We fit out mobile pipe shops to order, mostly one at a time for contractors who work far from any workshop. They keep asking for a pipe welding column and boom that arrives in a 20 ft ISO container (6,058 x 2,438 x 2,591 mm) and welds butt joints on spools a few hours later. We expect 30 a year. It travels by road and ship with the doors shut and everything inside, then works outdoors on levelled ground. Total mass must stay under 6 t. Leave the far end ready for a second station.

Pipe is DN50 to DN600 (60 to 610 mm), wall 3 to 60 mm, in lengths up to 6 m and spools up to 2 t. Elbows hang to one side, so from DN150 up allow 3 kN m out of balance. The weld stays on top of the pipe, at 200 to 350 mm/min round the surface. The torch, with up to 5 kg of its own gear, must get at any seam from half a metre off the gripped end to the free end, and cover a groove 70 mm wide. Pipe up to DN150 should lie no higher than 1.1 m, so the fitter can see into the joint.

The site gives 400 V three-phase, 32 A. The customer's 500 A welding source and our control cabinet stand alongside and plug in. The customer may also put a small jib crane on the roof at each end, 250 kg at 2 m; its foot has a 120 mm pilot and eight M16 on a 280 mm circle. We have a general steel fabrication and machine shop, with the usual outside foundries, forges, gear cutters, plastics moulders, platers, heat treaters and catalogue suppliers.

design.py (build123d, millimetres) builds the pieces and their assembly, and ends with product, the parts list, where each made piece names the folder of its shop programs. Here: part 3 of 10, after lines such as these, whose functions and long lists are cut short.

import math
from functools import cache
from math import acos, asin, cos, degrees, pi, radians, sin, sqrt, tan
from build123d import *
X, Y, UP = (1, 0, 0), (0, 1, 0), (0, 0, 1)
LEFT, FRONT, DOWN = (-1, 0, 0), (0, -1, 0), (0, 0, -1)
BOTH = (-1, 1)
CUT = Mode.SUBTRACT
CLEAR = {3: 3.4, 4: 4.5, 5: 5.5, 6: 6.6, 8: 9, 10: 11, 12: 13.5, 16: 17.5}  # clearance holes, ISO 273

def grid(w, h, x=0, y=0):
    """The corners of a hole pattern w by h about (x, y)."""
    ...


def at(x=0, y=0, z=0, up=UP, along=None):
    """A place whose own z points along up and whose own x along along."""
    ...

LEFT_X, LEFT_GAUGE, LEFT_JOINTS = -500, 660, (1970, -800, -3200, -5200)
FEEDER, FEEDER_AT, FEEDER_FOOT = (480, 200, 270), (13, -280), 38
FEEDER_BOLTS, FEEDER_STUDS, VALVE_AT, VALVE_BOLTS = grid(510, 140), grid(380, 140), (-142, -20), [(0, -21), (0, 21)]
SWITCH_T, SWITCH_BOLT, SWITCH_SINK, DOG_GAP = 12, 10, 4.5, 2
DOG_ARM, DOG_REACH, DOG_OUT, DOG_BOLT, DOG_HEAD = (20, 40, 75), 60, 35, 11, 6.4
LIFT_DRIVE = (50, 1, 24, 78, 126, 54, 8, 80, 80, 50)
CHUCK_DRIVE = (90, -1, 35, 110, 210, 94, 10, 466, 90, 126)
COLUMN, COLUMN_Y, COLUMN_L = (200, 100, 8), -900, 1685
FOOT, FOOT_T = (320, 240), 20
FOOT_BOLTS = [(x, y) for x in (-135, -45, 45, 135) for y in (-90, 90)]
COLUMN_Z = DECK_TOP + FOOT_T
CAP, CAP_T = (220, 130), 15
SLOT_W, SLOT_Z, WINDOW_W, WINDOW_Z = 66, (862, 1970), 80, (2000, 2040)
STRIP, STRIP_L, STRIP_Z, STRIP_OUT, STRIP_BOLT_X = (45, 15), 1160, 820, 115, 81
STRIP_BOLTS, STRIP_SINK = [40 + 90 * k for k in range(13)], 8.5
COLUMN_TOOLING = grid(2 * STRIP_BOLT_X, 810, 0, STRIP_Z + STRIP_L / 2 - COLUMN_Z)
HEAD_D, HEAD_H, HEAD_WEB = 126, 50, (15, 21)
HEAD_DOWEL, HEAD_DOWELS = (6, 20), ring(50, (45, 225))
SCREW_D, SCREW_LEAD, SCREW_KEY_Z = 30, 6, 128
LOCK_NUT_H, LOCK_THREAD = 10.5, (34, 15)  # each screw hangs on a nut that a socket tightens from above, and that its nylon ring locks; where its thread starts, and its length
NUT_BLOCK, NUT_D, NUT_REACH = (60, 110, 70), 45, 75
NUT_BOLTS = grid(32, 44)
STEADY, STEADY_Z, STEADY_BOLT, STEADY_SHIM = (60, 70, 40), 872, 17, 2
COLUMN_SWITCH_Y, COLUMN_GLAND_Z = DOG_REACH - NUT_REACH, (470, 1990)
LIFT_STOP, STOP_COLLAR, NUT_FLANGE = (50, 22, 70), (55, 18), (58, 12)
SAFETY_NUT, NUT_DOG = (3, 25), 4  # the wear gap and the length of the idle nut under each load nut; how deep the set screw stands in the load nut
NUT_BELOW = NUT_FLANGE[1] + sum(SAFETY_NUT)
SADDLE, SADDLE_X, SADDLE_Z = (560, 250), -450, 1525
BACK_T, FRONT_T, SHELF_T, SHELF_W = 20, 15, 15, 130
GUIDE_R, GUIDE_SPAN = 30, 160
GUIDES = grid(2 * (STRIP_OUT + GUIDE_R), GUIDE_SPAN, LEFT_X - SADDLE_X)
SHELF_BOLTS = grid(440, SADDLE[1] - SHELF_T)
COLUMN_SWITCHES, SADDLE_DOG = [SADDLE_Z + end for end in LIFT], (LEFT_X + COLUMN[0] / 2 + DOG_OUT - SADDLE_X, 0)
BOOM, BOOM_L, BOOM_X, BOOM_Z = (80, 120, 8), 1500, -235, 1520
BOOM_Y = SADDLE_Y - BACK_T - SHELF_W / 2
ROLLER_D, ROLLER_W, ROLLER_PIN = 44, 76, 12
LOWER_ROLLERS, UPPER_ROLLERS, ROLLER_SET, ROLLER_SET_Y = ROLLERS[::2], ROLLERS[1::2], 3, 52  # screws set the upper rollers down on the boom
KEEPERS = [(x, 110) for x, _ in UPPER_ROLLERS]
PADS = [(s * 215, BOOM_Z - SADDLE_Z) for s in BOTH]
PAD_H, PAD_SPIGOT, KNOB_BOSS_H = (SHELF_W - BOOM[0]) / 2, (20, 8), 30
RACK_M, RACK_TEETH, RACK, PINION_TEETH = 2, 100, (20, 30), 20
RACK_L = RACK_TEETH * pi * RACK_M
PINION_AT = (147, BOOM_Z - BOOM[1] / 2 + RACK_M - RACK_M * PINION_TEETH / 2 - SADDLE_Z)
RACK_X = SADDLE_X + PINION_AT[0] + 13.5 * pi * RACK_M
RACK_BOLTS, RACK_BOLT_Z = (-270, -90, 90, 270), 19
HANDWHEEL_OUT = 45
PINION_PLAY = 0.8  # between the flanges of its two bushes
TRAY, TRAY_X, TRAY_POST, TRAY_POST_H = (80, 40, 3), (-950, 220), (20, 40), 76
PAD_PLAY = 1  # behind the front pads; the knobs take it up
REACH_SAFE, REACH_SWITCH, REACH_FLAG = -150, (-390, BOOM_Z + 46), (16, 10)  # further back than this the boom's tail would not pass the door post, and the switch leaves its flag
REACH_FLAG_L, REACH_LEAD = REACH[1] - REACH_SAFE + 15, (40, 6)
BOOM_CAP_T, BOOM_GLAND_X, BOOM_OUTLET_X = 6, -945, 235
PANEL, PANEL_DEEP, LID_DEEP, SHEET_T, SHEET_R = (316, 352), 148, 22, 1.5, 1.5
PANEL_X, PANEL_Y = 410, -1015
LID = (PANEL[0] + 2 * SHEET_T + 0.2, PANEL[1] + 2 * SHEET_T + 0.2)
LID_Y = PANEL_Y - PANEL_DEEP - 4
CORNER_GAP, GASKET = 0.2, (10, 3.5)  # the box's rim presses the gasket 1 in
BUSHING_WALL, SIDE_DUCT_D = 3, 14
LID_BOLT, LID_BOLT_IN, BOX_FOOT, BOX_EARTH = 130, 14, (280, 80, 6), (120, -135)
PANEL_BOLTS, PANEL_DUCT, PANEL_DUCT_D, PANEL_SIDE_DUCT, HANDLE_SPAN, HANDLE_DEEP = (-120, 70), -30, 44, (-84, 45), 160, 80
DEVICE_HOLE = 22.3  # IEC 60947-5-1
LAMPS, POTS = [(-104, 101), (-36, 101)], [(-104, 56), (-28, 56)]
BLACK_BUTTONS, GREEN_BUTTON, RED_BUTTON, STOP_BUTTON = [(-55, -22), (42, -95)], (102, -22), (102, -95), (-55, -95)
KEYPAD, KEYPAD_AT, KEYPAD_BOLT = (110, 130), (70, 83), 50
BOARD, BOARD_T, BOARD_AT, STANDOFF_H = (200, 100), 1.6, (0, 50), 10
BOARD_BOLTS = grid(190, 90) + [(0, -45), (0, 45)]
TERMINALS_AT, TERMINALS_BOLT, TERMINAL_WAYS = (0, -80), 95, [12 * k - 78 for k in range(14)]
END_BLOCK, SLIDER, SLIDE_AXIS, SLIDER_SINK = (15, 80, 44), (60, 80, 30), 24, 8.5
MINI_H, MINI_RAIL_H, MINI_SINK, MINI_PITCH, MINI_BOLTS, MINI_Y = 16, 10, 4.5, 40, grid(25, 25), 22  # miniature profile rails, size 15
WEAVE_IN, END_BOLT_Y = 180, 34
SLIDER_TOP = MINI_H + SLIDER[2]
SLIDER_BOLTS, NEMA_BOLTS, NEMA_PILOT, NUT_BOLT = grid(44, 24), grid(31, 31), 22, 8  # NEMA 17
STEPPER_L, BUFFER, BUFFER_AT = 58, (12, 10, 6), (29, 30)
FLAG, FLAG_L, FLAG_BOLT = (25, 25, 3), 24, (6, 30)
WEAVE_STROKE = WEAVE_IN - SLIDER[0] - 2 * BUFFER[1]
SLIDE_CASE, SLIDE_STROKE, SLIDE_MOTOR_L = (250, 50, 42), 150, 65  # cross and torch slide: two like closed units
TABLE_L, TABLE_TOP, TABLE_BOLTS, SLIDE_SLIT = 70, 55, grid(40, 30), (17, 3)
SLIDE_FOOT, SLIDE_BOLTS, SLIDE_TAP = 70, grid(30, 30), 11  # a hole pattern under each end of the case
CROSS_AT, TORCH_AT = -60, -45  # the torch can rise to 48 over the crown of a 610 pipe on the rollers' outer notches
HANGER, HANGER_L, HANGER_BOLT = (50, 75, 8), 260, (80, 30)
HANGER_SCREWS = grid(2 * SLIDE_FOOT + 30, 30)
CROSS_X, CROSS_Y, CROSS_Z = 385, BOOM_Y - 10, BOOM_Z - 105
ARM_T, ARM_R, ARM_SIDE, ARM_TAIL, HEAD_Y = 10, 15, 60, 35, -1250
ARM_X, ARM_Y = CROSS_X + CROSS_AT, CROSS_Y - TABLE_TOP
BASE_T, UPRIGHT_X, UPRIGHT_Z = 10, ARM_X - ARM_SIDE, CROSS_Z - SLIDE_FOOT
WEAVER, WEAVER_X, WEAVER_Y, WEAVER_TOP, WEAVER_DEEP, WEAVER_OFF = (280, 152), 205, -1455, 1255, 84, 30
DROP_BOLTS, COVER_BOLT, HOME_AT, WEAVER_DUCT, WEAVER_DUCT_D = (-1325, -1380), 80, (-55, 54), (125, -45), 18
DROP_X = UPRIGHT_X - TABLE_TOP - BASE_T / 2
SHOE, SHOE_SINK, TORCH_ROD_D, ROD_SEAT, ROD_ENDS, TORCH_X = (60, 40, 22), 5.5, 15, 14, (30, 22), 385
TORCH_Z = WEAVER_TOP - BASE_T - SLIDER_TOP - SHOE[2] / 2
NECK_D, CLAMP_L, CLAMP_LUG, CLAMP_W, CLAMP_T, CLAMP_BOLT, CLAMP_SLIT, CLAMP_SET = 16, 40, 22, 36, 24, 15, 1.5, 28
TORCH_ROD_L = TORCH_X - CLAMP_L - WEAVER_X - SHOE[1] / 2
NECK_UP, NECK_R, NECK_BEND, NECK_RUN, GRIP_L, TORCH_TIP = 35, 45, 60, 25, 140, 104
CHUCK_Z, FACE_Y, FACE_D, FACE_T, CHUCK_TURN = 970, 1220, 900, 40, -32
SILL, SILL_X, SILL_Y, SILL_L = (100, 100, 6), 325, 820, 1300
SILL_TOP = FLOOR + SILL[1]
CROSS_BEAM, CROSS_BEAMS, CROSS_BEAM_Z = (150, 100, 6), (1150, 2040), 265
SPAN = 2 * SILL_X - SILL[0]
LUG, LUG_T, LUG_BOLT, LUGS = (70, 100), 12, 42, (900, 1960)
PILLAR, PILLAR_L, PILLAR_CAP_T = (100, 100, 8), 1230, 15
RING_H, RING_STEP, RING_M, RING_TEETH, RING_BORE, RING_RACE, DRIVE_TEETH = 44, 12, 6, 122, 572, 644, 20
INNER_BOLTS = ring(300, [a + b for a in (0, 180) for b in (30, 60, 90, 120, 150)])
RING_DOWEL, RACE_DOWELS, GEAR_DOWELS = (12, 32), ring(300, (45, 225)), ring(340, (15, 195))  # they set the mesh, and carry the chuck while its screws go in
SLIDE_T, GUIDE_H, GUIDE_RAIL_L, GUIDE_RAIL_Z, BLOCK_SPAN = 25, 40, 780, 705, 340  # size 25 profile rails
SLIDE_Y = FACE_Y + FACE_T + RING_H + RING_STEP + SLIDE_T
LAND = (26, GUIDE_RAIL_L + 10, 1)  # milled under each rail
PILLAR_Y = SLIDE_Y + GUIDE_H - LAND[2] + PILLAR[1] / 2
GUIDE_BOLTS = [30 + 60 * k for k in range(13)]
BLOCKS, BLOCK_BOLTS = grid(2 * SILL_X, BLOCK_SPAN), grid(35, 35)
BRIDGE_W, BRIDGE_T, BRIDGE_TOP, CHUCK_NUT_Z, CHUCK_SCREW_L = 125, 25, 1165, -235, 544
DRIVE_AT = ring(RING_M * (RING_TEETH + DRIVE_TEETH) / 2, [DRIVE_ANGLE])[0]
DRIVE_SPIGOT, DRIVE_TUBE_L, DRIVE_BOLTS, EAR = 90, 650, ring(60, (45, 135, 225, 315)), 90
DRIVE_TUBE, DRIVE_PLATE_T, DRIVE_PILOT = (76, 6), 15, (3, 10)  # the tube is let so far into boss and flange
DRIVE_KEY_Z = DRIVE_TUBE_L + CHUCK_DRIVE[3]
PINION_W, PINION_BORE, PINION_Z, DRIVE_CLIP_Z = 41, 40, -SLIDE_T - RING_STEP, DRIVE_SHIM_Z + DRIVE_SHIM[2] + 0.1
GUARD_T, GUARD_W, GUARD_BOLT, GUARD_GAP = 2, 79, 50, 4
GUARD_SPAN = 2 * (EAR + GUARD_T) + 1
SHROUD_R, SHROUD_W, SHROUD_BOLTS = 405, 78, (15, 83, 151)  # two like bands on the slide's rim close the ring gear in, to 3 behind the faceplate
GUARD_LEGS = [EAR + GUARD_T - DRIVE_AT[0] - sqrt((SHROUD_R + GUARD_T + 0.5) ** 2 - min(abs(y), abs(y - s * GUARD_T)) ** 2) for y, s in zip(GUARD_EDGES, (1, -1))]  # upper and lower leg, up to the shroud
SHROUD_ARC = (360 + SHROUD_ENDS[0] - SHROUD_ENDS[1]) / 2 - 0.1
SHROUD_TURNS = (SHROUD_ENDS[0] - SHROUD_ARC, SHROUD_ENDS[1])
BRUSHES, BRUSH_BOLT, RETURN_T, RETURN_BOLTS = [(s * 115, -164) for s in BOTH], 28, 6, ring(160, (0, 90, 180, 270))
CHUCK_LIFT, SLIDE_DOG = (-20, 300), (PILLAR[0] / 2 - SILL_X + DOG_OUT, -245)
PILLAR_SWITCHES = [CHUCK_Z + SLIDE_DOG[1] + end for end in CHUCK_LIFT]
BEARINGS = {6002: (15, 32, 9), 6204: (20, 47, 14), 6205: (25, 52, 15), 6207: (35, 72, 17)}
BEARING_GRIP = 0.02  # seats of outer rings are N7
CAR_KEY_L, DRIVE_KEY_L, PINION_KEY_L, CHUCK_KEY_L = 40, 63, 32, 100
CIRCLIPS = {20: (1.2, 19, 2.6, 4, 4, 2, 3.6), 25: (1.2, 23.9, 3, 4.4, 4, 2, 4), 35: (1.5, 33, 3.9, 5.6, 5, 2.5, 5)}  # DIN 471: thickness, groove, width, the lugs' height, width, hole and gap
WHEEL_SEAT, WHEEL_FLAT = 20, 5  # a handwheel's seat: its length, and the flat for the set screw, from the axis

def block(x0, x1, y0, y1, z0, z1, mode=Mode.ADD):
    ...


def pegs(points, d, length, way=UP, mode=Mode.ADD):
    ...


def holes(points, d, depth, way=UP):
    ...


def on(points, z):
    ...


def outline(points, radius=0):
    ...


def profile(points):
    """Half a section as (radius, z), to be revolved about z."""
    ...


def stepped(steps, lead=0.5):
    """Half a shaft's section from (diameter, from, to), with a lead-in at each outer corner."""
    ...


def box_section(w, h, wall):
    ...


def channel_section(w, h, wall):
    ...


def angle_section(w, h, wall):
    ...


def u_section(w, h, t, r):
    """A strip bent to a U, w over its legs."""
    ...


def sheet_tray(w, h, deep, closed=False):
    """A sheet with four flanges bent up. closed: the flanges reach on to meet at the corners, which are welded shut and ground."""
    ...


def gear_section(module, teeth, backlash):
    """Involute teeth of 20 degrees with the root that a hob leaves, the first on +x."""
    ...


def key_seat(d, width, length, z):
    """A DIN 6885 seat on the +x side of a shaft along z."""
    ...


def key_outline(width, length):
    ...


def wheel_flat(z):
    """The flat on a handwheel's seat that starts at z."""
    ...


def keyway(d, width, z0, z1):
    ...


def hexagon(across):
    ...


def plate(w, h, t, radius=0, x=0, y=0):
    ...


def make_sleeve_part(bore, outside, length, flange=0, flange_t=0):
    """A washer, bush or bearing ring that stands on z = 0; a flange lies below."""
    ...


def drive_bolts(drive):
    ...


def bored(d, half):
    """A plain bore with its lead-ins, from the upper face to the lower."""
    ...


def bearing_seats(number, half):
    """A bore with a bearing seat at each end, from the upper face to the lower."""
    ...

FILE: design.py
@cache
def make_feeder_skid():
    with BuildPart() as skid:
        for s in BOTH:
            block(-270, 270, s * 55, s * 85, 0, 5)
            block(-215, 215, s * 55, s * 85, 0, FEEDER_FOOT)
        block(-200, 200, -55, 55, FEEDER_FOOT - 5, FEEDER_FOOT)
        holes(on(FEEDER_BOLTS, 0), CLEAR[8], 5)
        pegs(on(FEEDER_STUDS, FEEDER_FOOT), 8, 2)  # rivets
        pegs(on(FEEDER_STUDS, FEEDER_FOOT + 2), 16, 3)
    return skid.part


@cache
def make_feeder_drive():
    w, low = FEEDER[0], FEEDER_FOOT
    with BuildPart() as drive:
        block(2 - w / 2, -60, -12, 12, low + 122, low + 176)  # four-roll plate
        pegs([(x, -12, low + 150 + z) for x in (-170, -110) for z in (-19, 19)], 36, 14, FRONT)
        pegs([(-140, 12, low + 150)], 76, 80, Y)  # feed motor
        pegs([(3 - w / 2, 0, low + 150)], 30, 8, LEFT)
        pegs([(-w / 2, 0, low + 150)], 46, 40, LEFT)  # Euro torch socket
        block(-100, w / 2 - 10, 12, 16, low + 122, low + 176)
        block(w / 2 - 22, w / 2 - 10, 12, 16, low + 70, low + 176)
        pegs([(w / 2 - 2, 0, low + 70)], 56, 20, LEFT)  # inlet for current and control
        pegs([(115, 12, low + 150)], 50, 80, FRONT)
        for d, y, wide in ((200, -16, 4), (170, -20, 48), (200, -68, 4)):  # D200 wire spool
            pegs([(115, y, low + 150)], d, wide, FRONT)
    return drive.part


@cache
def make_gas_valve():
    with BuildPart() as valve:
        block(-15, 15, -12, 12, 0, 10)
        plate(16, 54, 4)
        holes(on(VALVE_BOLTS, 0), CLEAR[4], 4)
        pegs([(-40, 0, 22)], 30, 80, X)
    return valve.part


# Column and lift

def make_column():
    w, d, wall = COLUMN
    with BuildPart() as column:
        extrude(box_section(*COLUMN), amount=COLUMN_L)
        with BuildSketch(Plane.XZ.offset(d / 2)):
            for wide, (z0, z1) in ((SLOT_W, SLOT_Z), (WINDOW_W, WINDOW_Z)):
                with Locations((0, (z0 + z1) / 2 - COLUMN_Z)):
                    RectangleRounded(wide, z1 - z0, 5)
        extrude(amount=-wall, mode=CUT)
        holes([(s * STRIP_BOLT_X, -d / 2, STRIP_Z + z - COLUMN_Z) for s in BOTH for z in STRIP_BOLTS], 8, wall, Y)
        holes([(s * STEADY_BOLT, d / 2, STEADY_Z + STEADY[2] / 2 - COLUMN_Z) for s in BOTH], CLEAR[12], wall, FRONT)
        holes([(w / 2, COLUMN_SWITCH_Y, z + s * SWITCH_BOLT - COLUMN_Z) for z in COLUMN_SWITCHES for s in BOTH], 4, wall, LEFT)
        holes([(-w / 2, 15, COLUMN_GLAND_Z[1] - COLUMN_Z)], 25, wall, X)
        holes([(-60, d / 2, COLUMN_GLAND_Z[0] - COLUMN_Z)], 25, wall, FRONT)
        holes([(x, -d / 2, z) for x, z in COLUMN_TOOLING], CLEAR[8], d, Y)  # for the screws that hold it on the mill
    return column.part


def make_column_foot():
    with BuildPart() as foot:
        plate(*FOOT, FOOT_T, 12)
        holes(on(FOOT_BOLTS, 0), CLEAR[16], FOOT_T)
    return foot.part


def make_column_cap():
    with BuildPart() as cap:
        plate(*CAP, CAP_T, 6)
        holes([(0, 0, 0)], 42, CAP_T)
        holes(on(drive_bolts(LIFT_DRIVE), 0), 8, CAP_T)
        holes(on(HEAD_DOWELS, 0), HEAD_DOWEL[0], CAP_T)
    return cap.part


def make_lift_stop():
    with BuildPart() as stop:
        plate(*LIFT_STOP, y=-LIFT_STOP[1] / 2)
    return stop.part


def dog_bolts(dog):
    return [(dog[0], dog[1] + s * DOG_BOLT) for s in BOTH]


def make_dog_arm():
    with BuildPart() as arm:
        plate(*DOG_ARM)
        holes([(0, s * DOG_BOLT, 0) for s in BOTH], 8, 21)
        holes([(-DOG_ARM[0] / 2, 0, DOG_REACH)], 10, DOG_ARM[0], X)
    return arm.part


def make_guide_strip():
    with BuildPart() as strip:
        block(STRIP_BOLT_X - STRIP_OUT + STRIP[0], STRIP_BOLT_X - STRIP_OUT, -STRIP_L / 2, STRIP_L / 2, 0, STRIP[1])
        spots = [(0, z - STRIP_L / 2) for z in STRIP_BOLTS]
        holes(on(spots, 0), CLEAR[8], STRIP[1])
        holes(on(spots, STRIP[1]), 14, STRIP_SINK, DOWN)
    return strip.part


def make_bearing_head():
    r, (low, high) = HEAD_D / 2, HEAD_WEB
    with BuildPart() as head:
        revolve(profile([(26.5, 0), (r - 1, 0), (r, 1), (r, HEAD_H - 1), (r - 1, HEAD_H), (24.1, HEAD_H), (23.6, HEAD_H - 0.5), (23.6, high), (18, high), (18, low), (26, low), (26, 0.5)]), Axis.Z)
        holes(on(drive_bolts(LIFT_DRIVE), 0), CLEAR[8], HEAD_H)
        holes(on(HEAD_DOWELS, 0), HEAD_DOWEL[0] + 0.05, 14)
    return head.part


@cache
def make_lift_screw(length, foot):
    with BuildPart() as screw:
        revolve(stepped([(19.95, -length - foot, -length)][:foot] + [(SCREW_D, -length, 0), (25, 0, sum(LOCK_THREAD)), (23.98, sum(LOCK_THREAD), 166)]), Axis.Z)
        key_seat(24, 8, DRIVE_KEY_L, SCREW_KEY_Z)
    return screw.part


@cache
def make_lift_nut():
    gap, length = SAFETY_NUT
    with BuildPart() as nut:  # two pins carry the safety nut along; if the load nut's thread wears through, its flange comes down on it. Drawn as one piece
        add(make_sleeve_part(SCREW_D, NUT_D - 0.04, NUT_BLOCK[2], *NUT_FLANGE))
        pegs([(0, 0, -NUT_BELOW)], NUT_FLANGE[0], length)
        pegs([(s * NUT_D / 2, 0, length - NUT_BELOW) for s in BOTH], 6, gap)
        holes([(0, 0, -NUT_BELOW)], SCREW_D, length)
        holes([(0, NUT_D / 2 - NUT_DOG, NUT_BLOCK[2] / 2)], 8.2, NUT_DOG, Y)
    return nut.part


def make_nut_block():
    w, d, h = NUT_BLOCK
    with BuildPart() as part:
        block(-w / 2, w / 2, -NUT_REACH, d - NUT_REACH, 0, h)
        holes([(0, 0, 0)], NUT_D, h)
        holes([(x, -NUT_REACH, h / 2 + z) for x, z in NUT_BOLTS], 12, 28, Y)
        holes([(0, d - NUT_REACH, h / 2)], 8, d - NUT_REACH, FRONT)
    return part.part


def make_screw_steady():
    w, d, h = STEADY
    back = COLUMN[1] / 2 - COLUMN[2] - STEADY_SHIM
    with BuildPart() as part:
        block(-w / 2, w / 2, back - d, back, 0, h)
        holes([(0, 0, 0)], 25, h)
        holes([(s * STEADY_BOLT, back, h / 2) for s in BOTH], 12, 24, FRONT)
    return part.part


def make_steady_shim():
    with BuildPart() as shim:  # chosen from 0.5 to 3.5 thick with the saddle down, so that the bush lines up with the nut
        plate(STEADY[0], STEADY[2], STEADY_SHIM)
        holes([(s * STEADY_BOLT, 0, 0) for s in BOTH], CLEAR[12], STEADY_SHIM)
    return shim.part


# Saddle and boom

def roller_seats(t):
    """Holes for the pins of the lower rollers, slots for those of the upper ones."""
    holes(on(LOWER_ROLLERS, 0), ROLLER_PIN, t)
    for x, y in UPPER_ROLLERS:
        extrude(Plane((x, y, 0), x_dir=Y, z_dir=UP) * key_outline(ROLLER_PIN + 0.1, ROLLER_PIN + 0.1 + ROLLER_SET), amount=t, mode=CUT)


def make_saddle_back():
    with BuildPart() as back:
        plate(*SADDLE, BACK_T, 8)
        holes(on(GUIDES, 0), 16, BACK_T)
        holes([(x + LEFT_X - SADDLE_X, y, 0) for x, y in NUT_BOLTS], CLEAR[12], BACK_T)
        roller_seats(BACK_T)
        holes(on(SHELF_BOLTS + dog_bolts(SADDLE_DOG), 0), CLEAR[8], BACK_T)
        holes(on(PADS + [PINION_AT], 0), PAD_SPIGOT[0], BACK_T)
    return back.part


def make_saddle_front():
    with BuildPart() as front:
        plate(*SADDLE, FRONT_T, 15)
        roller_seats(FRONT_T)
        holes(on(KEEPERS, 0), 8, FRONT_T)
        holes(on(SHELF_BOLTS, 0), CLEAR[8], FRONT_T)
        holes(on(PADS + [PINION_AT], 0), PAD_SPIGOT[0], FRONT_T)
    return front.part


def make_saddle_shelf():
    with BuildPart() as shelf:
        plate(SADDLE[0], SHELF_W, SHELF_T)
        for s in BOTH:
            holes([(x, s * SHELF_W / 2, SHELF_T / 2) for x, _ in SHELF_BOLTS[::2]], 8, 24, (0, -s, 0))
            holes([(x, s * ROLLER_SET_Y, 0) for x, _ in UPPER_ROLLERS], 8, SHELF_T)
    return shelf.part


def make_pin_keeper():
    with BuildPart() as keeper:
        plate(24, 62, 15, 6, 0, -16)
        holes([(0, 0, 0)], CLEAR[8], 15)
    return keeper.part


def make_knob_boss():
    with BuildPart() as boss:
        revolve(stepped([(32, 0, KNOB_BOSS_H)], 1), Axis.Z)
        holes([(0, 0, 0)], 10, KNOB_BOSS_H)
    return boss.part


def pad(high):
    with BuildPart() as part:
        revolve(stepped([(PAD_SPIGOT[0] - 0.1, -PAD_SPIGOT[1], 0), (45, 0, high)], 1), Axis.Z)
    return part.part


def make_boom_pad():
    return pad(PAD_H)


def make_clamp_pad():
    return pad(PAD_H - PAD_PLAY)


def make_reach_flag():
    with BuildPart() as flag:
        plate(REACH_FLAG_L, *REACH_FLAG, x=REACH_FLAG_L / 2)
    return flag.part


@cache
def make_guide_stud():
    with BuildPart() as stud:
        revolve(stepped([(16, -18, 0), (28, 0, 2), (22, 2, 33), (28, 33, 37)]), Axis.Z)
        extrude(Plane.XY.offset(37) * hexagon(10), amount=-8, mode=CUT)
    return stud.part


@cache
def make_guide_roller():
    groove = NUT_REACH - COLUMN[1] / 2 - STRIP[1]
    with BuildPart() as roller:
        revolve(profile([(11.05, 2.1), (GUIDE_R + 8, 2.1), (GUIDE_R + 8, groove - 0.05), (GUIDE_R, groove - 0.05), (GUIDE_R, groove + STRIP[1] + 0.05), (GUIDE_R + 8, groove + STRIP[1] + 0.05), (GUIDE_R + 8, 32.9), (11.05, 32.9)]), Axis.Z)
    return roller.part


def roller(d, w, number):
    with BuildPart() as part:
        revolve(profile([(d / 2 - 1, -w / 2), (d / 2, 1 - w / 2), (d / 2, w / 2 - 1), (d / 2 - 1, w / 2)] + bearing_seats(number, w / 2)), Axis.Z)
    return part.part


def roller_pin(number, w, shoulder, end_d, end):
    """The fixed pin of a roller w wide: a collar between the bearings, their seats out to the shoulder, and the two ends."""
    bore, _, width = BEARINGS[number]
    half = [(bore + 0.01, w / 2 - width, shoulder), (end_d, shoulder, end)]
    with BuildPart() as pin:
        revolve(stepped([(d, -b, -a) for d, a, b in half[::-1]] + [(bore + 4, width - w / 2, w / 2 - width)] + half), Axis.Z)
    return pin.part


def make_boom_roller():
    return roller(ROLLER_D, ROLLER_W, 6002)


def make_boom_roller_pin():
    return roller_pin(6002, ROLLER_W, SHELF_W / 2 - 0.1, ROLLER_PIN - 0.03, SHELF_W / 2 + FRONT_T - 1)


def make_reach_pinion():
    out, shoulder = SHELF_W + FRONT_T + HANDWHEEL_OUT, 2 + PINION_PLAY / 2
    with BuildPart() as pinion:
        revolve(stepped([(15.95, -18, shoulder), (22, shoulder, 4), (20, 4, SHELF_W - shoulder), (15.95, SHELF_W - shoulder, out), (11.98, out, out + WHEEL_SEAT)]), Axis.Z)
        wheel_flat(out)
        extrude(Plane.XY.offset(4) * gear_section(RACK_M, PINION_TEETH, 0.1), amount=RACK[0], dir=UP)
    return pinion.part


def make_rack():
    step, lean = pi * RACK_M, tan(radians(20))
    tip, root = step / 4 + 0.05 + RACK_M * lean, step / 4 + 0.05 - 1.25 * RACK_M * lean
    gaps = [((k + 0.5) * step - RACK_L / 2 + x, z) for k in range(RACK_TEETH) for x, z in ((-tip, 0), (-root, 2.25 * RACK_M), (root, 2.25 * RACK_M), (tip, 0))]
    with BuildPart() as rack:
        extrude(Plane.XZ * outline([(-RACK_L / 2, 0), *gaps, (RACK_L / 2, 0), (RACK_L / 2, RACK[1]), (-RACK_L / 2, RACK[1])]), amount=RACK[0], dir=Y)
        holes([(x, 0, RACK_BOLT_Z) for x in RACK_BOLTS], CLEAR[6], RACK[0], Y)
    return rack.part


def make_boom():
    w, h, wall = BOOM
    with BuildPart() as boom:
        extrude(Plane.YZ * box_section(*BOOM), amount=BOOM_L / 2, both=True)
        holes([(RACK_X + x - BOOM_X, w / 2, RACK_BOLT_Z - h / 2) for x in RACK_BOLTS], 6, wall, FRONT)
        holes([(PANEL_X + x - BOOM_X, 0, h / 2) for x in PANEL_BOLTS], 8, wall, DOWN)
        holes([(PANEL_X + PANEL_DUCT - BOOM_X, 0, h / 2)], PANEL_DUCT_D, wall, DOWN)
        holes([(CROSS_X + s * HANGER_BOLT[0] - BOOM_X, CROSS_Y + HANGER_BOLT[1] - BOOM_Y, -h / 2) for s in BOTH], 8, wall)
        holes([(REACH_SWITCH[0] + s * SWITCH_BOLT - BOOM_X, w / 2, REACH_SWITCH[1] - BOOM_Z) for s in BOTH], 4, wall, FRONT)
        holes([(REACH_SWITCH[0] + REACH_LEAD[0] - BOOM_X, w / 2, REACH_SWITCH[1] - BOOM_Z - 2)], REACH_LEAD[1], wall, FRONT)
        holes([(x - BOOM_X, 0, -h / 2) for x in (BOOM_GLAND_X, BOOM_OUTLET_X)], 25, wall)
    return boom.part


def make_boom_cap():
    with BuildPart() as cap:
        plate(BOOM[0], BOOM[1], BOOM_CAP_T, 1.5 * BOOM[2])
    return cap.part


def make_tray_post():
    with BuildPart() as post:
        plate(*TRAY_POST, TRAY_POST_H)
    return post.part


def make_cable_tray():
    with BuildPart() as tray:
        extrude(Plane.YZ * channel_section(*TRAY), amount=TRAY_X[1] - TRAY_X[0])
    return tray.part


# Control box

def lid_bolts(w, h):
    """Two on each side of a tray w by h: (x, y, outward)."""
    return [(s * w / 2, k * LID_BOLT, (s, 0, 0)) for s in BOTH for k in BOTH] + [(k * LID_BOLT, s * h / 2, (0, s, 0)) for s in BOTH for k in BOTH]


def make_box_foot():
    with BuildPart() as foot:  # clamps the box's floor to the boom
        plate(*BOX_FOOT, 6)
        holes([(x, 0, 0) for x in PANEL_BOLTS], CLEAR[8], BOX_FOOT[2])
        holes([(PANEL_DUCT, 0, 0)], PANEL_DUCT_D, BOX_FOOT[2])
    return foot.part


def make_control_box():
    w, h = PANEL
    with BuildPart() as box:
        sheet_tray(w, h, PANEL_DEEP, closed=True)
        holes([(x + BOARD_AT[0], y + BOARD_AT[1], 0) for x, y in BOARD_BOLTS] + [(TERMINALS_AT[0] + s * TERMINALS_BOLT, TERMINALS_AT[1], 0) for s in BOTH], 4.2, SHEET_T)
        holes([(x, -h / 2, PANEL_Y - BOOM_Y) for x in PANEL_BOLTS], CLEAR[8], SHEET_T, Y)
        holes([(PANEL_DUCT, -h / 2, PANEL_Y - BOOM_Y)], PANEL_DUCT_D, SHEET_T, Y)
        holes([(-w / 2, *PANEL_SIDE_DUCT)], SIDE_DUCT_D, SHEET_T, X)
        holes([(w / 2, s * HANDLE_SPAN / 2, HANDLE_DEEP) for s in BOTH], CLEAR[5], SHEET_T, LEFT)
        holes([(*BOX_EARTH, 0)], 6, SHEET_T)
        for x, y, out in lid_bolts(w - 2 * SHEET_T, h - 2 * SHEET_T):
            holes([(x, y, PANEL_Y - LID_Y - LID_BOLT_IN)], 5.4, SHEET_T, out)
    return box.part


def make_control_lid():
    seen = lambda points: [(-x, y, 0) for x, y in points]  # the front is its underside
    with BuildPart() as lid:
        sheet_tray(*LID, LID_DEEP, closed=True)
        holes(seen(LAMPS + POTS + BLACK_BUTTONS + [GREEN_BUTTON, RED_BUTTON, STOP_BUTTON, KEYPAD_AT]), DEVICE_HOLE, SHEET_T)
        holes(seen([(KEYPAD_AT[0], KEYPAD_AT[1] + s * KEYPAD_BOLT) for s in BOTH]), CLEAR[4], SHEET_T)
        holes(seen([BOX_EARTH]), 6, SHEET_T)
        for x, y, out in lid_bolts(LID[0] - 2 * SHEET_T, LID[1] - 2 * SHEET_T):
            holes([(x, y, LID_BOLT_IN)], CLEAR[4], SHEET_T, out)
    return lid.part


@cache
def make_lid_gasket():
    wide, thick = GASKET
    with BuildPart() as gasket:
        plate(*PANEL, thick)
        block(wide - PANEL[0] / 2, PANEL[0] / 2 - wide, wide - PANEL[1] / 2, PANEL[1] / 2 - wide, 0, thick, CUT)
    return gasket.part


def make_head_board():
    with BuildPart() as board:
        plate(*BOARD, BOARD_T)
        holes(on(BOARD_BOLTS, 0), 3.2, BOARD_T)
    return board.part


@cache
def make_operator(kind):
    """The front of a 22 mm panel device."""
    front = {"button": [(29.5, 0, 9), (22, 9, 13)], "lamp": [(29, 0, 5), (25, 5, 12)], "knob": [(29.5, 0, 4), (22, 4, 22)], "stop": [(29.5, 0, 11), (22, 11, 20), (40, 20, 36)]}[kind]
    with BuildPart() as part:
        revolve(stepped([(22, -14, 0), *front], 1.5), Axis.Z)
    return part.part


@cache
def make_contact_block():
    with BuildPart() as part:
        pegs([(0, 0, -SHEET_T)], 29, 15, DOWN)
        block(-14, 14, -19, 19, -15 - SHEET_T, -48)
        holes([(0, 0, 0)], 22, 15, DOWN)
        holes(on(grid(14, 26), -48), 5.5, 3)  # terminals
    return part.part


@cache
def make_keypad():
    with BuildPart() as pad:
        plate(*KEYPAD, 14, 5)
        block(-32, 32, 18, 52, 13, 14, CUT)  # display
        with Locations((0, -25, 14)):
            with GridLocations(26, 20, 3, 3):
                Box(18, 12, 2)
        holes([(0, s * KEYPAD_BOLT, 0) for s in BOTH], 4, 9)
    return pad.part


@cache
def make_bow_handle():
    with BuildPart() as handle:
        with BuildLine(Plane.XZ):
            FilletPolyline((-HANDLE_SPAN / 2, 0), (-HANDLE_SPAN / 2, 36), (HANDLE_SPAN / 2, 36), (HANDLE_SPAN / 2, 0), radius=15)
        with BuildSketch():
            with Locations((-HANDLE_SPAN / 2, 0)):
                Circle(5)
        sweep()
        holes([(s * HANDLE_SPAN / 2, 0, 0) for s in BOTH], 5, 12)
    return handle.part


@cache
def make_terminal_strip():
    with BuildPart() as strip:
        plate(2 * TERMINALS_BOLT + 14, 24, 3)
        block(-84, 84, -20, 20, 0, 30)
        holes([(x, s * 12, 30) for x in TERMINAL_WAYS for s in BOTH], 5, 6, DOWN)
        holes([(s * TERMINALS_BOLT, 0, 0) for s in BOTH], CLEAR[3], 3)
    return strip.part


@cache
def make_clinch_nut():
    with BuildPart() as nut:
        revolve(profile([(2, -0.9), (2.7, -0.9), (2.7, 0), (3.95, 0), (3.95, 2), (2, 2)]), Axis.Z)
    return nut.part


# Torch slides and weaver

def end_bolts(inside):
    return grid(inside + END_BLOCK[0], 2 * END_BOLT_Y)


def mini_bolts(inside):
    """Where the screws of a slide's two rails stand."""
    count = (inside - 20) // MINI_PITCH + 1
    return [((k - (count - 1) / 2) * MINI_PITCH, s * MINI_Y) for s in BOTH for k in range(count)]


def mini_section(play):
    half = [(7.5 + play, -play), (7.5 + play, 4.5), (6.3 + play, 5.8), (6.3 + play, 6.8), (7.5 + play, 8), (7.5 + play, MINI_RAIL_H + play)]
    return Plane.YZ * outline(half + [(-x, y) for x, y in half[::-1]])


@cache
def make_mini_rail(inside):
    with BuildPart() as part:
        extrude(mini_section(0), amount=inside / 2 - 4, both=True)
        with Locations(*[(x, 0, MINI_RAIL_H) for x, y in mini_bolts(inside) if y > 0]):
            CounterBoreHole(1.75, 3, MINI_SINK)
    return part.part


@cache
def make_mini_block():
    with BuildPart() as part:
        block(-21.7, 21.7, -16, 16, 4, MINI_H)
        block(-29.4, 29.4, -15.5, 15.5, 4, MINI_H - 0.6)
        extrude(mini_section(0.05), amount=30, both=True, mode=CUT)
        holes(on(MINI_BOLTS, MINI_H), 3, 4, DOWN)
    return part.part


@cache
def make_buffer():
    d, high, stem = BUFFER
    with BuildPart() as buffer:
        revolve(stepped([(stem + 0.3, -7, 0), (d, 0, high)], 1), Axis.Z)
    return buffer.part


def make_home_flag():
    with BuildPart() as flag:
        extrude(Plane.YZ * angle_section(*FLAG), amount=FLAG_L / 2, both=True)
        holes([(s * FLAG_BOLT[0], 0, FLAG_BOLT[1] - SWITCH_T - DOG_GAP) for s in BOTH], CLEAR[4], FLAG[2], Y)
    return flag.part


def make_slide_end():
    t, w, h = END_BLOCK
    with BuildPart() as end:
        block(0, t, -w / 2, w / 2, 0, h)
        holes([(0, 0, SLIDE_AXIS)], NEMA_PILOT, t, X)
        holes([(0, y, SLIDE_AXIS + z) for y, z in NEMA_BOLTS], CLEAR[3], t, X)
        holes([(0, *BUFFER_AT)], BUFFER[2], t, X)
        holes([(t / 2, s * END_BOLT_Y, 0) for s in BOTH], 5, 13)
    return end.part


def make_slider():
    l, w, _ = SLIDER
    with BuildPart() as slider:
        block(-l / 2, l / 2, -w / 2, w / 2, MINI_H, SLIDER_TOP)
        with Locations(*[(x, y + s * MINI_Y, SLIDER_TOP) for x, y in MINI_BOLTS for s in BOTH]):
            CounterBoreHole(CLEAR[3] / 2, 3.25, SLIDER_SINK)
        holes([(-l / 2, 0, SLIDE_AXIS)], 10.5, l, X)
        holes([(-l / 2, s * NUT_BOLT, SLIDE_AXIS) for s in BOTH], 3, 10, X)
        holes(on(SLIDER_BOLTS, SLIDER_TOP), 5, 14, DOWN)
        holes([(s * FLAG_BOLT[0], w / 2, FLAG_BOLT[1]) for s in BOTH], 4, 10, FRONT)
    return slider.part


@cache
def make_stepper():
    with BuildPart() as motor:  # NEMA 17, with encoder and drive under its rear cap
        plate(42.3, 42.3, STEPPER_L)
        chamfer(motor.edges().filter_by(Axis.Z), 4.5)
        pegs([(0, 0, 0)], NEMA_PILOT - 0.05, 2, DOWN)
        block(-8, 8, -26, -20, STEPPER_L - 10, STEPPER_L - 2)  # socket
        holes([(0, 0, -2)], 8.1, 40)
        holes([(0, 0, 9)], 22.3, 22)
        holes(on(NEMA_BOLTS, 0), 3, 6)
    return motor.part


@cache
def make_stepper_screw(inside):
    with BuildPart() as screw:
        revolve(stepped([(8, -inside - END_BLOCK[0] + 4, 9.1), (22, 9.1, 30.9), (8, 30.9, 37)]), Axis.Z)
    return screw.part


@cache
def make_stepper_nut():
    with BuildPart() as nut:
        add(make_sleeve_part(8, 10.2, 11.5, 22, 3.5))
        holes([(0, s * NUT_BOLT, 0) for s in BOTH], 3.5, 3.5, DOWN)
    return nut.part

@cache
def make_slide_case():
    (l, w, h), (slit, wide), room = SLIDE_CASE, SLIDE_SLIT, (SLIDE_STROKE + TABLE_L) / 2
    with BuildPart() as case:  # guide, screw and home switch lie under its cover
        block(-l / 2, l / 2, -w / 2, w / 2, 0, h)
        chamfer(case.edges().filter_by(Axis.X).group_by(Axis.Z)[-1], 2)
        block(-room, room, 4 - w / 2, w / 2 - 4, SLIDE_TAP + 1, h - 3, CUT)
        for s in BOTH:
            block(-room, room, s * (slit - wide / 2), s * (slit + wide / 2), h - 3, h, CUT)
            holes([(s * SLIDE_FOOT + x, y, 0) for x, y in SLIDE_BOLTS], 5, SLIDE_TAP)
    return case.part


@cache
def make_slide_table():
    (_, w, h), (slit, wide), half = SLIDE_CASE, SLIDE_SLIT, TABLE_L / 2
    with BuildPart() as table:  # its two webs pass the cover's slits
        block(-half, half, -w / 2, w / 2, h + 0.5, TABLE_TOP)
        block(-half, half, 4.05 - w / 2, w / 2 - 4.05, SLIDE_TAP + 1.05, h - 3.05)
        for s in BOTH:
            block(-half, half, s * (slit - wide / 2 + 0.3), s * (slit + wide / 2 - 0.3), h - 4, h + 1)
        holes(on(TABLE_BOLTS, TABLE_TOP), 5, SLIDE_TAP, DOWN)
    return table.part


@cache
def make_slide_motor():
    side = SLIDE_CASE[2]
    with BuildPart() as motor:  # closed, with encoder and drive under its rear cap
        plate(side, side, SLIDE_MOTOR_L)
        chamfer(motor.edges().filter_by(Axis.Z), 4.5)
        pegs([(0, -side / 2, SLIDE_MOTOR_L - 12)], 12, 8, FRONT)  # M12 socket
    return motor.part


def make_slide_hanger():
    with BuildPart() as hanger:  # drawn with its top face on z = 0, upside down
        extrude(Plane.YZ * angle_section(*HANGER), amount=HANGER_L / 2, both=True)
        holes([(s * HANGER_BOLT[0], HANGER_BOLT[1], 0) for s in BOTH], CLEAR[8], HANGER[2])
        holes([(x, 0, BOOM_Z - BOOM[1] / 2 - CROSS_Z + z) for x, z in HANGER_SCREWS], CLEAR[5], HANGER[2], Y)
    return hanger.part


def make_head_arm():
    long = ARM_Y - HEAD_Y + SLIDE_CASE[1] / 2
    with BuildSketch() as section:
        add(angle_section(ARM_SIDE + ARM_TAIL, long, ARM_T))
        fillet([v for v in section.vertices() if v.X == v.Y == ARM_T], ARM_R)
        fillet([v for v in section.vertices() if v.X == v.Y == 0], ARM_R + ARM_T)
    with BuildPart() as arm:
        extrude(Plane.XZ * section.sketch, amount=SLIDE_CASE[1] / 2, both=True)
        holes([(ARM_SIDE + x, y, 0) for x, y in TABLE_BOLTS], CLEAR[5], ARM_T)
        holes([(0, y, ARM_Y - HEAD_Y + z) for y, z in SLIDE_BOLTS], CLEAR[5], ARM_T, X)
    return arm.part


def make_drop_plate():
    low = WEAVER_TOP - UPRIGHT_Z - TORCH_AT
    with BuildPart() as drop:
        extrude(outline([(25, 30), (-25, 30), (-145, low + 18), (-145, low), (25, low)]), amount=BASE_T, dir=UP)
        holes([(y, z, 0) for z, y in TABLE_BOLTS], CLEAR[5], BASE_T)
        holes([(y - HEAD_Y, low, BASE_T / 2) for y in DROP_BOLTS], 5, 15, Y)
    return drop.part


def make_weaver_plate():
    with BuildPart() as part:  # its top face on z = 0
        plate(*WEAVER, BASE_T, 3, WEAVER_OFF)
        holes(on(end_bolts(WEAVE_IN), 0), CLEAR[5], BASE_T)
        holes(on(mini_bolts(WEAVE_IN), 0), 3, BASE_T)
        with Locations(*[(y - WEAVER_Y, DROP_X - WEAVER_X, BASE_T) for y in DROP_BOLTS]):
            CounterSinkHole(CLEAR[5] / 2, 5.6, counter_sink_angle=90)
        holes([(HOME_AT[0] + s * SWITCH_BOLT, HOME_AT[1], 0) for s in BOTH], 4, BASE_T)
        holes([(*WEAVER_DUCT, 0)], WEAVER_DUCT_D, BASE_T)
        for s in BOTH:
            holes([(WEAVER_OFF + k * COVER_BOLT + 20, s * WEAVER[1] / 2, BASE_T / 2) for k in BOTH], 4, 12, (0, -s, 0))
    return part.part


def make_weaver_cover():
    w, h = (v + 2 * SHEET_T + 0.2 for v in WEAVER)
    with BuildPart() as cover:
        sheet_tray(w, h, WEAVER_DEEP)
        rod, room = TORCH_Z - WEAVER_TOP + WEAVER_DEEP, TORCH_ROD_D / 2 + 1.5
        for half, top in ((WEAVE_STROKE / 2 + room, rod + room), (room, WEAVER_DEEP)):  # the rod's stroke, and its way out when the cover is taken off
            block(-WEAVER_OFF - half, -WEAVER_OFF + half, -h / 2, SHEET_T - h / 2, rod - room, top, CUT)
        for s in BOTH:
            holes([(k * COVER_BOLT + 20, s * h / 2, WEAVER_DEEP - BASE_T / 2) for k in BOTH], CLEAR[4], SHEET_T, (0, -s, 0))
    return cover.part


def make_weaver_shoe():
    l, w, t = SHOE
    with BuildPart() as shoe:
        plate(*SHOE)
        with Locations(*on(SLIDER_BOLTS, t)):
            CounterBoreHole(CLEAR[5] / 2, 5, SHOE_SINK)
        holes([(0, w / 2, t / 2)], ROD_SEAT, w, FRONT)
        holes([(-l / 2, 0, t / 2)], 8, l / 2, X)
    return shoe.part


def make_torch_rod():
    with BuildPart() as rod:
        revolve(stepped([(ROD_SEAT - 0.06, -ROD_ENDS[0], 0), (TORCH_ROD_D, 0, TORCH_ROD_L), (ROD_SEAT - 0.06, TORCH_ROD_L, TORCH_ROD_L + ROD_ENDS[1])]), Axis.Z)
    return rod.part


def make_torch_clamp():
    with BuildPart() as clamp:
        block(-CLAMP_LUG, CLAMP_L, -CLAMP_W / 2, CLAMP_W / 2, 0, CLAMP_T)
        holes([(0, 0, 0)], NECK_D, CLAMP_T)
        block(-CLAMP_LUG, 0, -CLAMP_SLIT / 2, CLAMP_SLIT / 2, 0, CLAMP_T, CUT)
        holes([(-CLAMP_BOLT, CLAMP_W / 2, CLAMP_T / 2)], CLEAR[5], CLAMP_W / 2, FRONT)
        holes([(-CLAMP_BOLT, -CLAMP_W / 2, CLAMP_T / 2)], 5, CLAMP_W / 2, Y)
        holes([(CLAMP_L, 0, CLAMP_T / 2)], ROD_SEAT, ROD_ENDS[1] + 2, LEFT)
        holes([(CLAMP_SET, CLAMP_W / 2, CLAMP_T / 2)], 8, CLAMP_W / 2, FRONT)
    return clamp.part


def grip_place(along=0):
    """A place on the torch's handle, in the torch's frame."""
    a = radians(NECK_BEND)
    return at(-NECK_R * (1 - cos(a)) - (NECK_RUN + along) * sin(a), 0, NECK_UP + NECK_R * sin(a) + (NECK_RUN + along) * cos(a), (-sin(a), 0, cos(a)), Y)


@cache
def make_torch_neck():
    with BuildPart() as neck:
        with BuildLine(Plane.XZ):
            Line((0, -40), (0, NECK_UP))
            bend = JernArc((0, NECK_UP), (0, 1), NECK_R, NECK_BEND)
            PolarLine(bend @ 1, NECK_RUN, 90 + NECK_BEND)
        with BuildSketch(Plane.XY.offset(-40)):
            Circle(NECK_D / 2)
        sweep()
    return neck.part


@cache
def make_torch_nozzle():
    with BuildPart() as nozzle:
        revolve(profile([(0, -40), (NECK_D / 2, -40), (NECK_D / 2, -25), (10, -25), (11.5, -28), (11.5, -84), (9, -TORCH_TIP), (8, -TORCH_TIP), (9, -70), (4, -70), (3, 2 - TORCH_TIP), (0.6, 2 - TORCH_TIP), (0.6, -TORCH_TIP - 8), (0, -TORCH_TIP - 8)]), Axis.Z)
    return nozzle.part


@cache
def make_torch_grip():
    with BuildPart() as grip:
        revolve(profile([(0, 0), (15, 0), (21, 6), (21, 36), (17, 52), (17, 115), (15, GRIP_L), (0, GRIP_L)]), Axis.Z)
    return grip.part


# Headstock

def make_base_beam():
    with BuildPart() as beam:
        extrude(Plane.ZX * box_section(*SILL), amount=SILL_L)
    return beam.part


def make_cross_beam():
    with BuildPart() as beam:
        extrude(Plane.YZ * box_section(CROSS_BEAM[1], CROSS_BEAM[0], CROSS_BEAM[2]), amount=SPAN / 2, both=True)
    return beam.part


def make_pillar():
    w, d, wall = PILLAR
    with BuildPart() as pillar:
        extrude(box_section(*PILLAR), amount=PILLAR_L)
        with BuildSketch(Plane.XZ.offset(d / 2)):
            with Locations((0, GUIDE_RAIL_Z + GUIDE_RAIL_L / 2 - SILL_TOP)):
                RectangleRounded(*LAND[:2], 5)
        extrude(amount=-LAND[2], mode=CUT)
        holes([(0, -d / 2, GUIDE_RAIL_Z + z - SILL_TOP) for z in GUIDE_BOLTS], 6, wall, Y)
        holes([(w / 2, SLIDE_Y + DOG_REACH - PILLAR_Y, z + s * SWITCH_BOLT - SILL_TOP) for z in PILLAR_SWITCHES for s in BOTH], 4, wall, LEFT)
    return pillar.part


def make_tube_cap():
    with BuildPart() as cap:
        plate(*PILLAR[:2], PILLAR_CAP_T, 10)
        holes([(0, 0, 0)], 16, PILLAR_CAP_T)
    return cap.part


def make_foot_lug():
    with BuildPart() as lug:
        plate(*LUG, LUG_T, x=LUG[0] / 2)
        holes([(LUG_BOLT, 0, 0)], CLEAR[16], LUG_T)
    return lug.part


def make_pillar_gusset():
    with BuildPart() as gusset:
        extrude(outline([(15, 0), (380, 0), (380, 20), (20, 270), (0, 270), (0, 15)]), amount=12, dir=UP)
    return gusset.part


def make_scooped_plate():
    with BuildPart() as part:
        plate(SPAN, 190, 12, y=-95)
        holes([(0, 155, 0)], 520, 12)
    return part.part


def make_lift_bridge():
    with BuildPart() as bridge:
        plate(SPAN, BRIDGE_W, BRIDGE_T, y=2.5)
        holes([(0, 0, 0)], 42, BRIDGE_T)
        holes(on(drive_bolts(LIFT_DRIVE), 0), 8, BRIDGE_T)
        holes(on(HEAD_DOWELS, 0), HEAD_DOWEL[0], BRIDGE_T)
    return bridge.part


def guide_section(play):
    half = [(11.5 + play, -play), (11.5 + play, 10), (8.3 + play, 13), (8.3 + play, 15), (11.5 + play, 17.5), (11.5 + play, 22 + play)]
    return Plane.YZ * outline(half + [(-x, y) for x, y in half[::-1]])


@cache
def make_profile_rail():
    with BuildPart() as part:
        extrude(guide_section(0), amount=GUIDE_RAIL_L, dir=X)
        with Locations(*[(x, 0, 22) for x in GUIDE_BOLTS]):
            CounterBoreHole(3.5, 5.5, 9)
    return part.part


@cache
def make_rail_block():
    with BuildPart() as part:
        block(-29, 29, -24, 24, 5.5, GUIDE_H)
        block(-42, 42, -23, 23, 5.5, GUIDE_H - 2)
        extrude(guide_section(0.05), amount=42, both=True, mode=CUT)
        holes(on(BLOCK_BOLTS, GUIDE_H), 6, 12, DOWN)
    return part.part


def make_chuck_slide():
    x, y = DRIVE_AT
    with BuildPart() as slide:
        with BuildSketch():
            Circle(SHROUD_R)
            add(outline([(x - EAR, y - EAR), (0, y - EAR), (0, y + EAR), (x - EAR, y + EAR)], 10))
        extrude(amount=SLIDE_T)
        with Locations(*[Rot(0, 0, a) * p for a in SHROUD_TURNS for p in shroud_bolts(SHROUD_R)]):
            Cylinder(3, 2 * 16, mode=CUT)
        holes(on(RACE_DOWELS, 0), RING_DOWEL[0], SLIDE_T)
        holes([(0, 40, 0)], 260, SLIDE_T)
        holes([(x, y, 0)], DRIVE_SPIGOT, SLIDE_T)
        holes([(x + u, y + v, 0) for u, v in DRIVE_BOLTS], CLEAR[10], SLIDE_T)
        holes(on(INNER_BOLTS, 0) + [(u, CHUCK_NUT_Z + v, 0) for u, v in NUT_BOLTS], CLEAR[12], SLIDE_T)
        holes([(a + u, b + v, 0) for a, b in BLOCKS for u, v in BLOCK_BOLTS] + [(a, b + s * BRUSH_BOLT, 0) for a, b in BRUSHES for s in BOTH], CLEAR[6], SLIDE_T)
        holes(on(BRUSHES, 0), 20, SLIDE_T)
        holes(on(dog_bolts(SLIDE_DOG), 0), CLEAR[8], SLIDE_T)
        holes([(x - EAR, y + s * GUARD_BOLT, SLIDE_T / 2) for s in BOTH], 6, 16, X)
    return slide.part


def make_drive_boss():
    seat, spigot, pilot, t = (BEARINGS[6207][1] - BEARING_GRIP) / 2, DRIVE_SPIGOT / 2 - 0.02, DRIVE_TUBE[0] / 2 + 0.1, DRIVE_PLATE_T
    with BuildPart() as boss:
        revolve(profile([(seat + 0.5, -24), (spigot - 1, -24), (spigot, -23), (spigot, 0), (74, 0), (75, 1), (75, t - 1), (74, t), (pilot, t), (pilot, t - DRIVE_PILOT[0]), (28, t - DRIVE_PILOT[0]), (28, -7), (seat, -7), (seat, -23.5)]), Axis.Z)
        holes(on(DRIVE_BOLTS, 0), 10, t)
    return boss.part


def make_drive_tube():
    d, wall = DRIVE_TUBE
    with BuildPart() as part:
        pegs([(0, 0, 0)], d, DRIVE_TUBE_L - 2 * DRIVE_PLATE_T + sum(DRIVE_PILOT))
        holes([(0, 0, 0)], d - 2 * wall, DRIVE_TUBE_L)
    return part.part


def make_drive_flange():
    with BuildPart() as flange:
        pegs([(0, 0, 0)], CHUCK_DRIVE[4], DRIVE_PLATE_T)
        holes([(0, 0, 0)], DRIVE_TUBE[0] + 0.3, DRIVE_PLATE_T)
        holes(on(drive_bolts(CHUCK_DRIVE), 0), 10, DRIVE_PLATE_T)
    return flange.part


def make_pinion_shaft():
    clip, groove = DRIVE_CLIP_Z, CIRCLIPS[35][1] / 2
    with BuildPart() as shaft:
        revolve(stepped([(PINION_BORE + 0.05, PINION_Z - PINION_W, PINION_Z), (46, PINION_Z, -24), (35.01, -24, -5), (34.98, -5, clip + 6)]), Axis.Z)
        revolve(profile([(groove, clip), (18, clip), (18, clip + 1.6), (groove, clip + 1.6)]), Axis.Z, mode=CUT)
        key_seat(PINION_BORE, 12, PINION_KEY_L, PINION_Z - PINION_W / 2)
        key_seat(35, 10, CHUCK_KEY_L, DRIVE_KEY_Z)
    return shaft.part


def make_chuck_pinion():
    half = PINION_W / 2
    with BuildPart() as pinion:
        extrude(gear_section(RING_M, DRIVE_TEETH, 0.3), amount=PINION_W, dir=UP)
        revolve(profile([(0, 0), *[(r, z + half) for r, z in bored(PINION_BORE, half)[::-1]], (0, PINION_W)]), Axis.Z, mode=CUT)
        keyway(PINION_BORE, 12, 0, PINION_W)
    return pinion.part


def make_pinion_guard():
    with BuildPart() as guard:
        extrude(Plane.XZ * u_section(GUARD_SPAN, GUARD_LEGS[0], GUARD_T, GUARD_T), amount=GUARD_W, dir=Y)
        block(-GUARD_SPAN / 2, GUARD_T - GUARD_SPAN / 2, 0, GUARD_W, *GUARD_LEGS)  # the lower leg reaches on to the shroud
        holes([(s * GUARD_BOLT, SLIDE_T / 2, 0) for s in BOTH], CLEAR[6], GUARD_T)
    return guard.part


def shroud_bolts(r):
    """The places of a band's screws at that radius, pointing outward."""
    return [Rot(0, 0, a) * at(r, 0, SLIDE_T / 2, X) for a in SHROUD_BOLTS]


def make_ring_shroud():
    with BuildPart() as band:
        revolve(profile([(SHROUD_R, 0), (SHROUD_R + GUARD_T, 0), (SHROUD_R + GUARD_T, SHROUD_W), (SHROUD_R, SHROUD_W)]), Axis.Z, SHROUD_ARC)
        with Locations(*shroud_bolts(SHROUD_R)):
            Cylinder(CLEAR[6] / 2, 4 * GUARD_T, mode=CUT)
    return band.part


def make_guard_front():
    with BuildPart() as front:
        plate(GUARD_LEGS[1], GUARD_SPAN, GUARD_T, x=GUARD_LEGS[1] / 2)
        holes([(EAR + GUARD_T - DRIVE_AT[0], -DRIVE_AT[1], 0)], FACE_D + 2 * GUARD_GAP, GUARD_T)
    return front.part
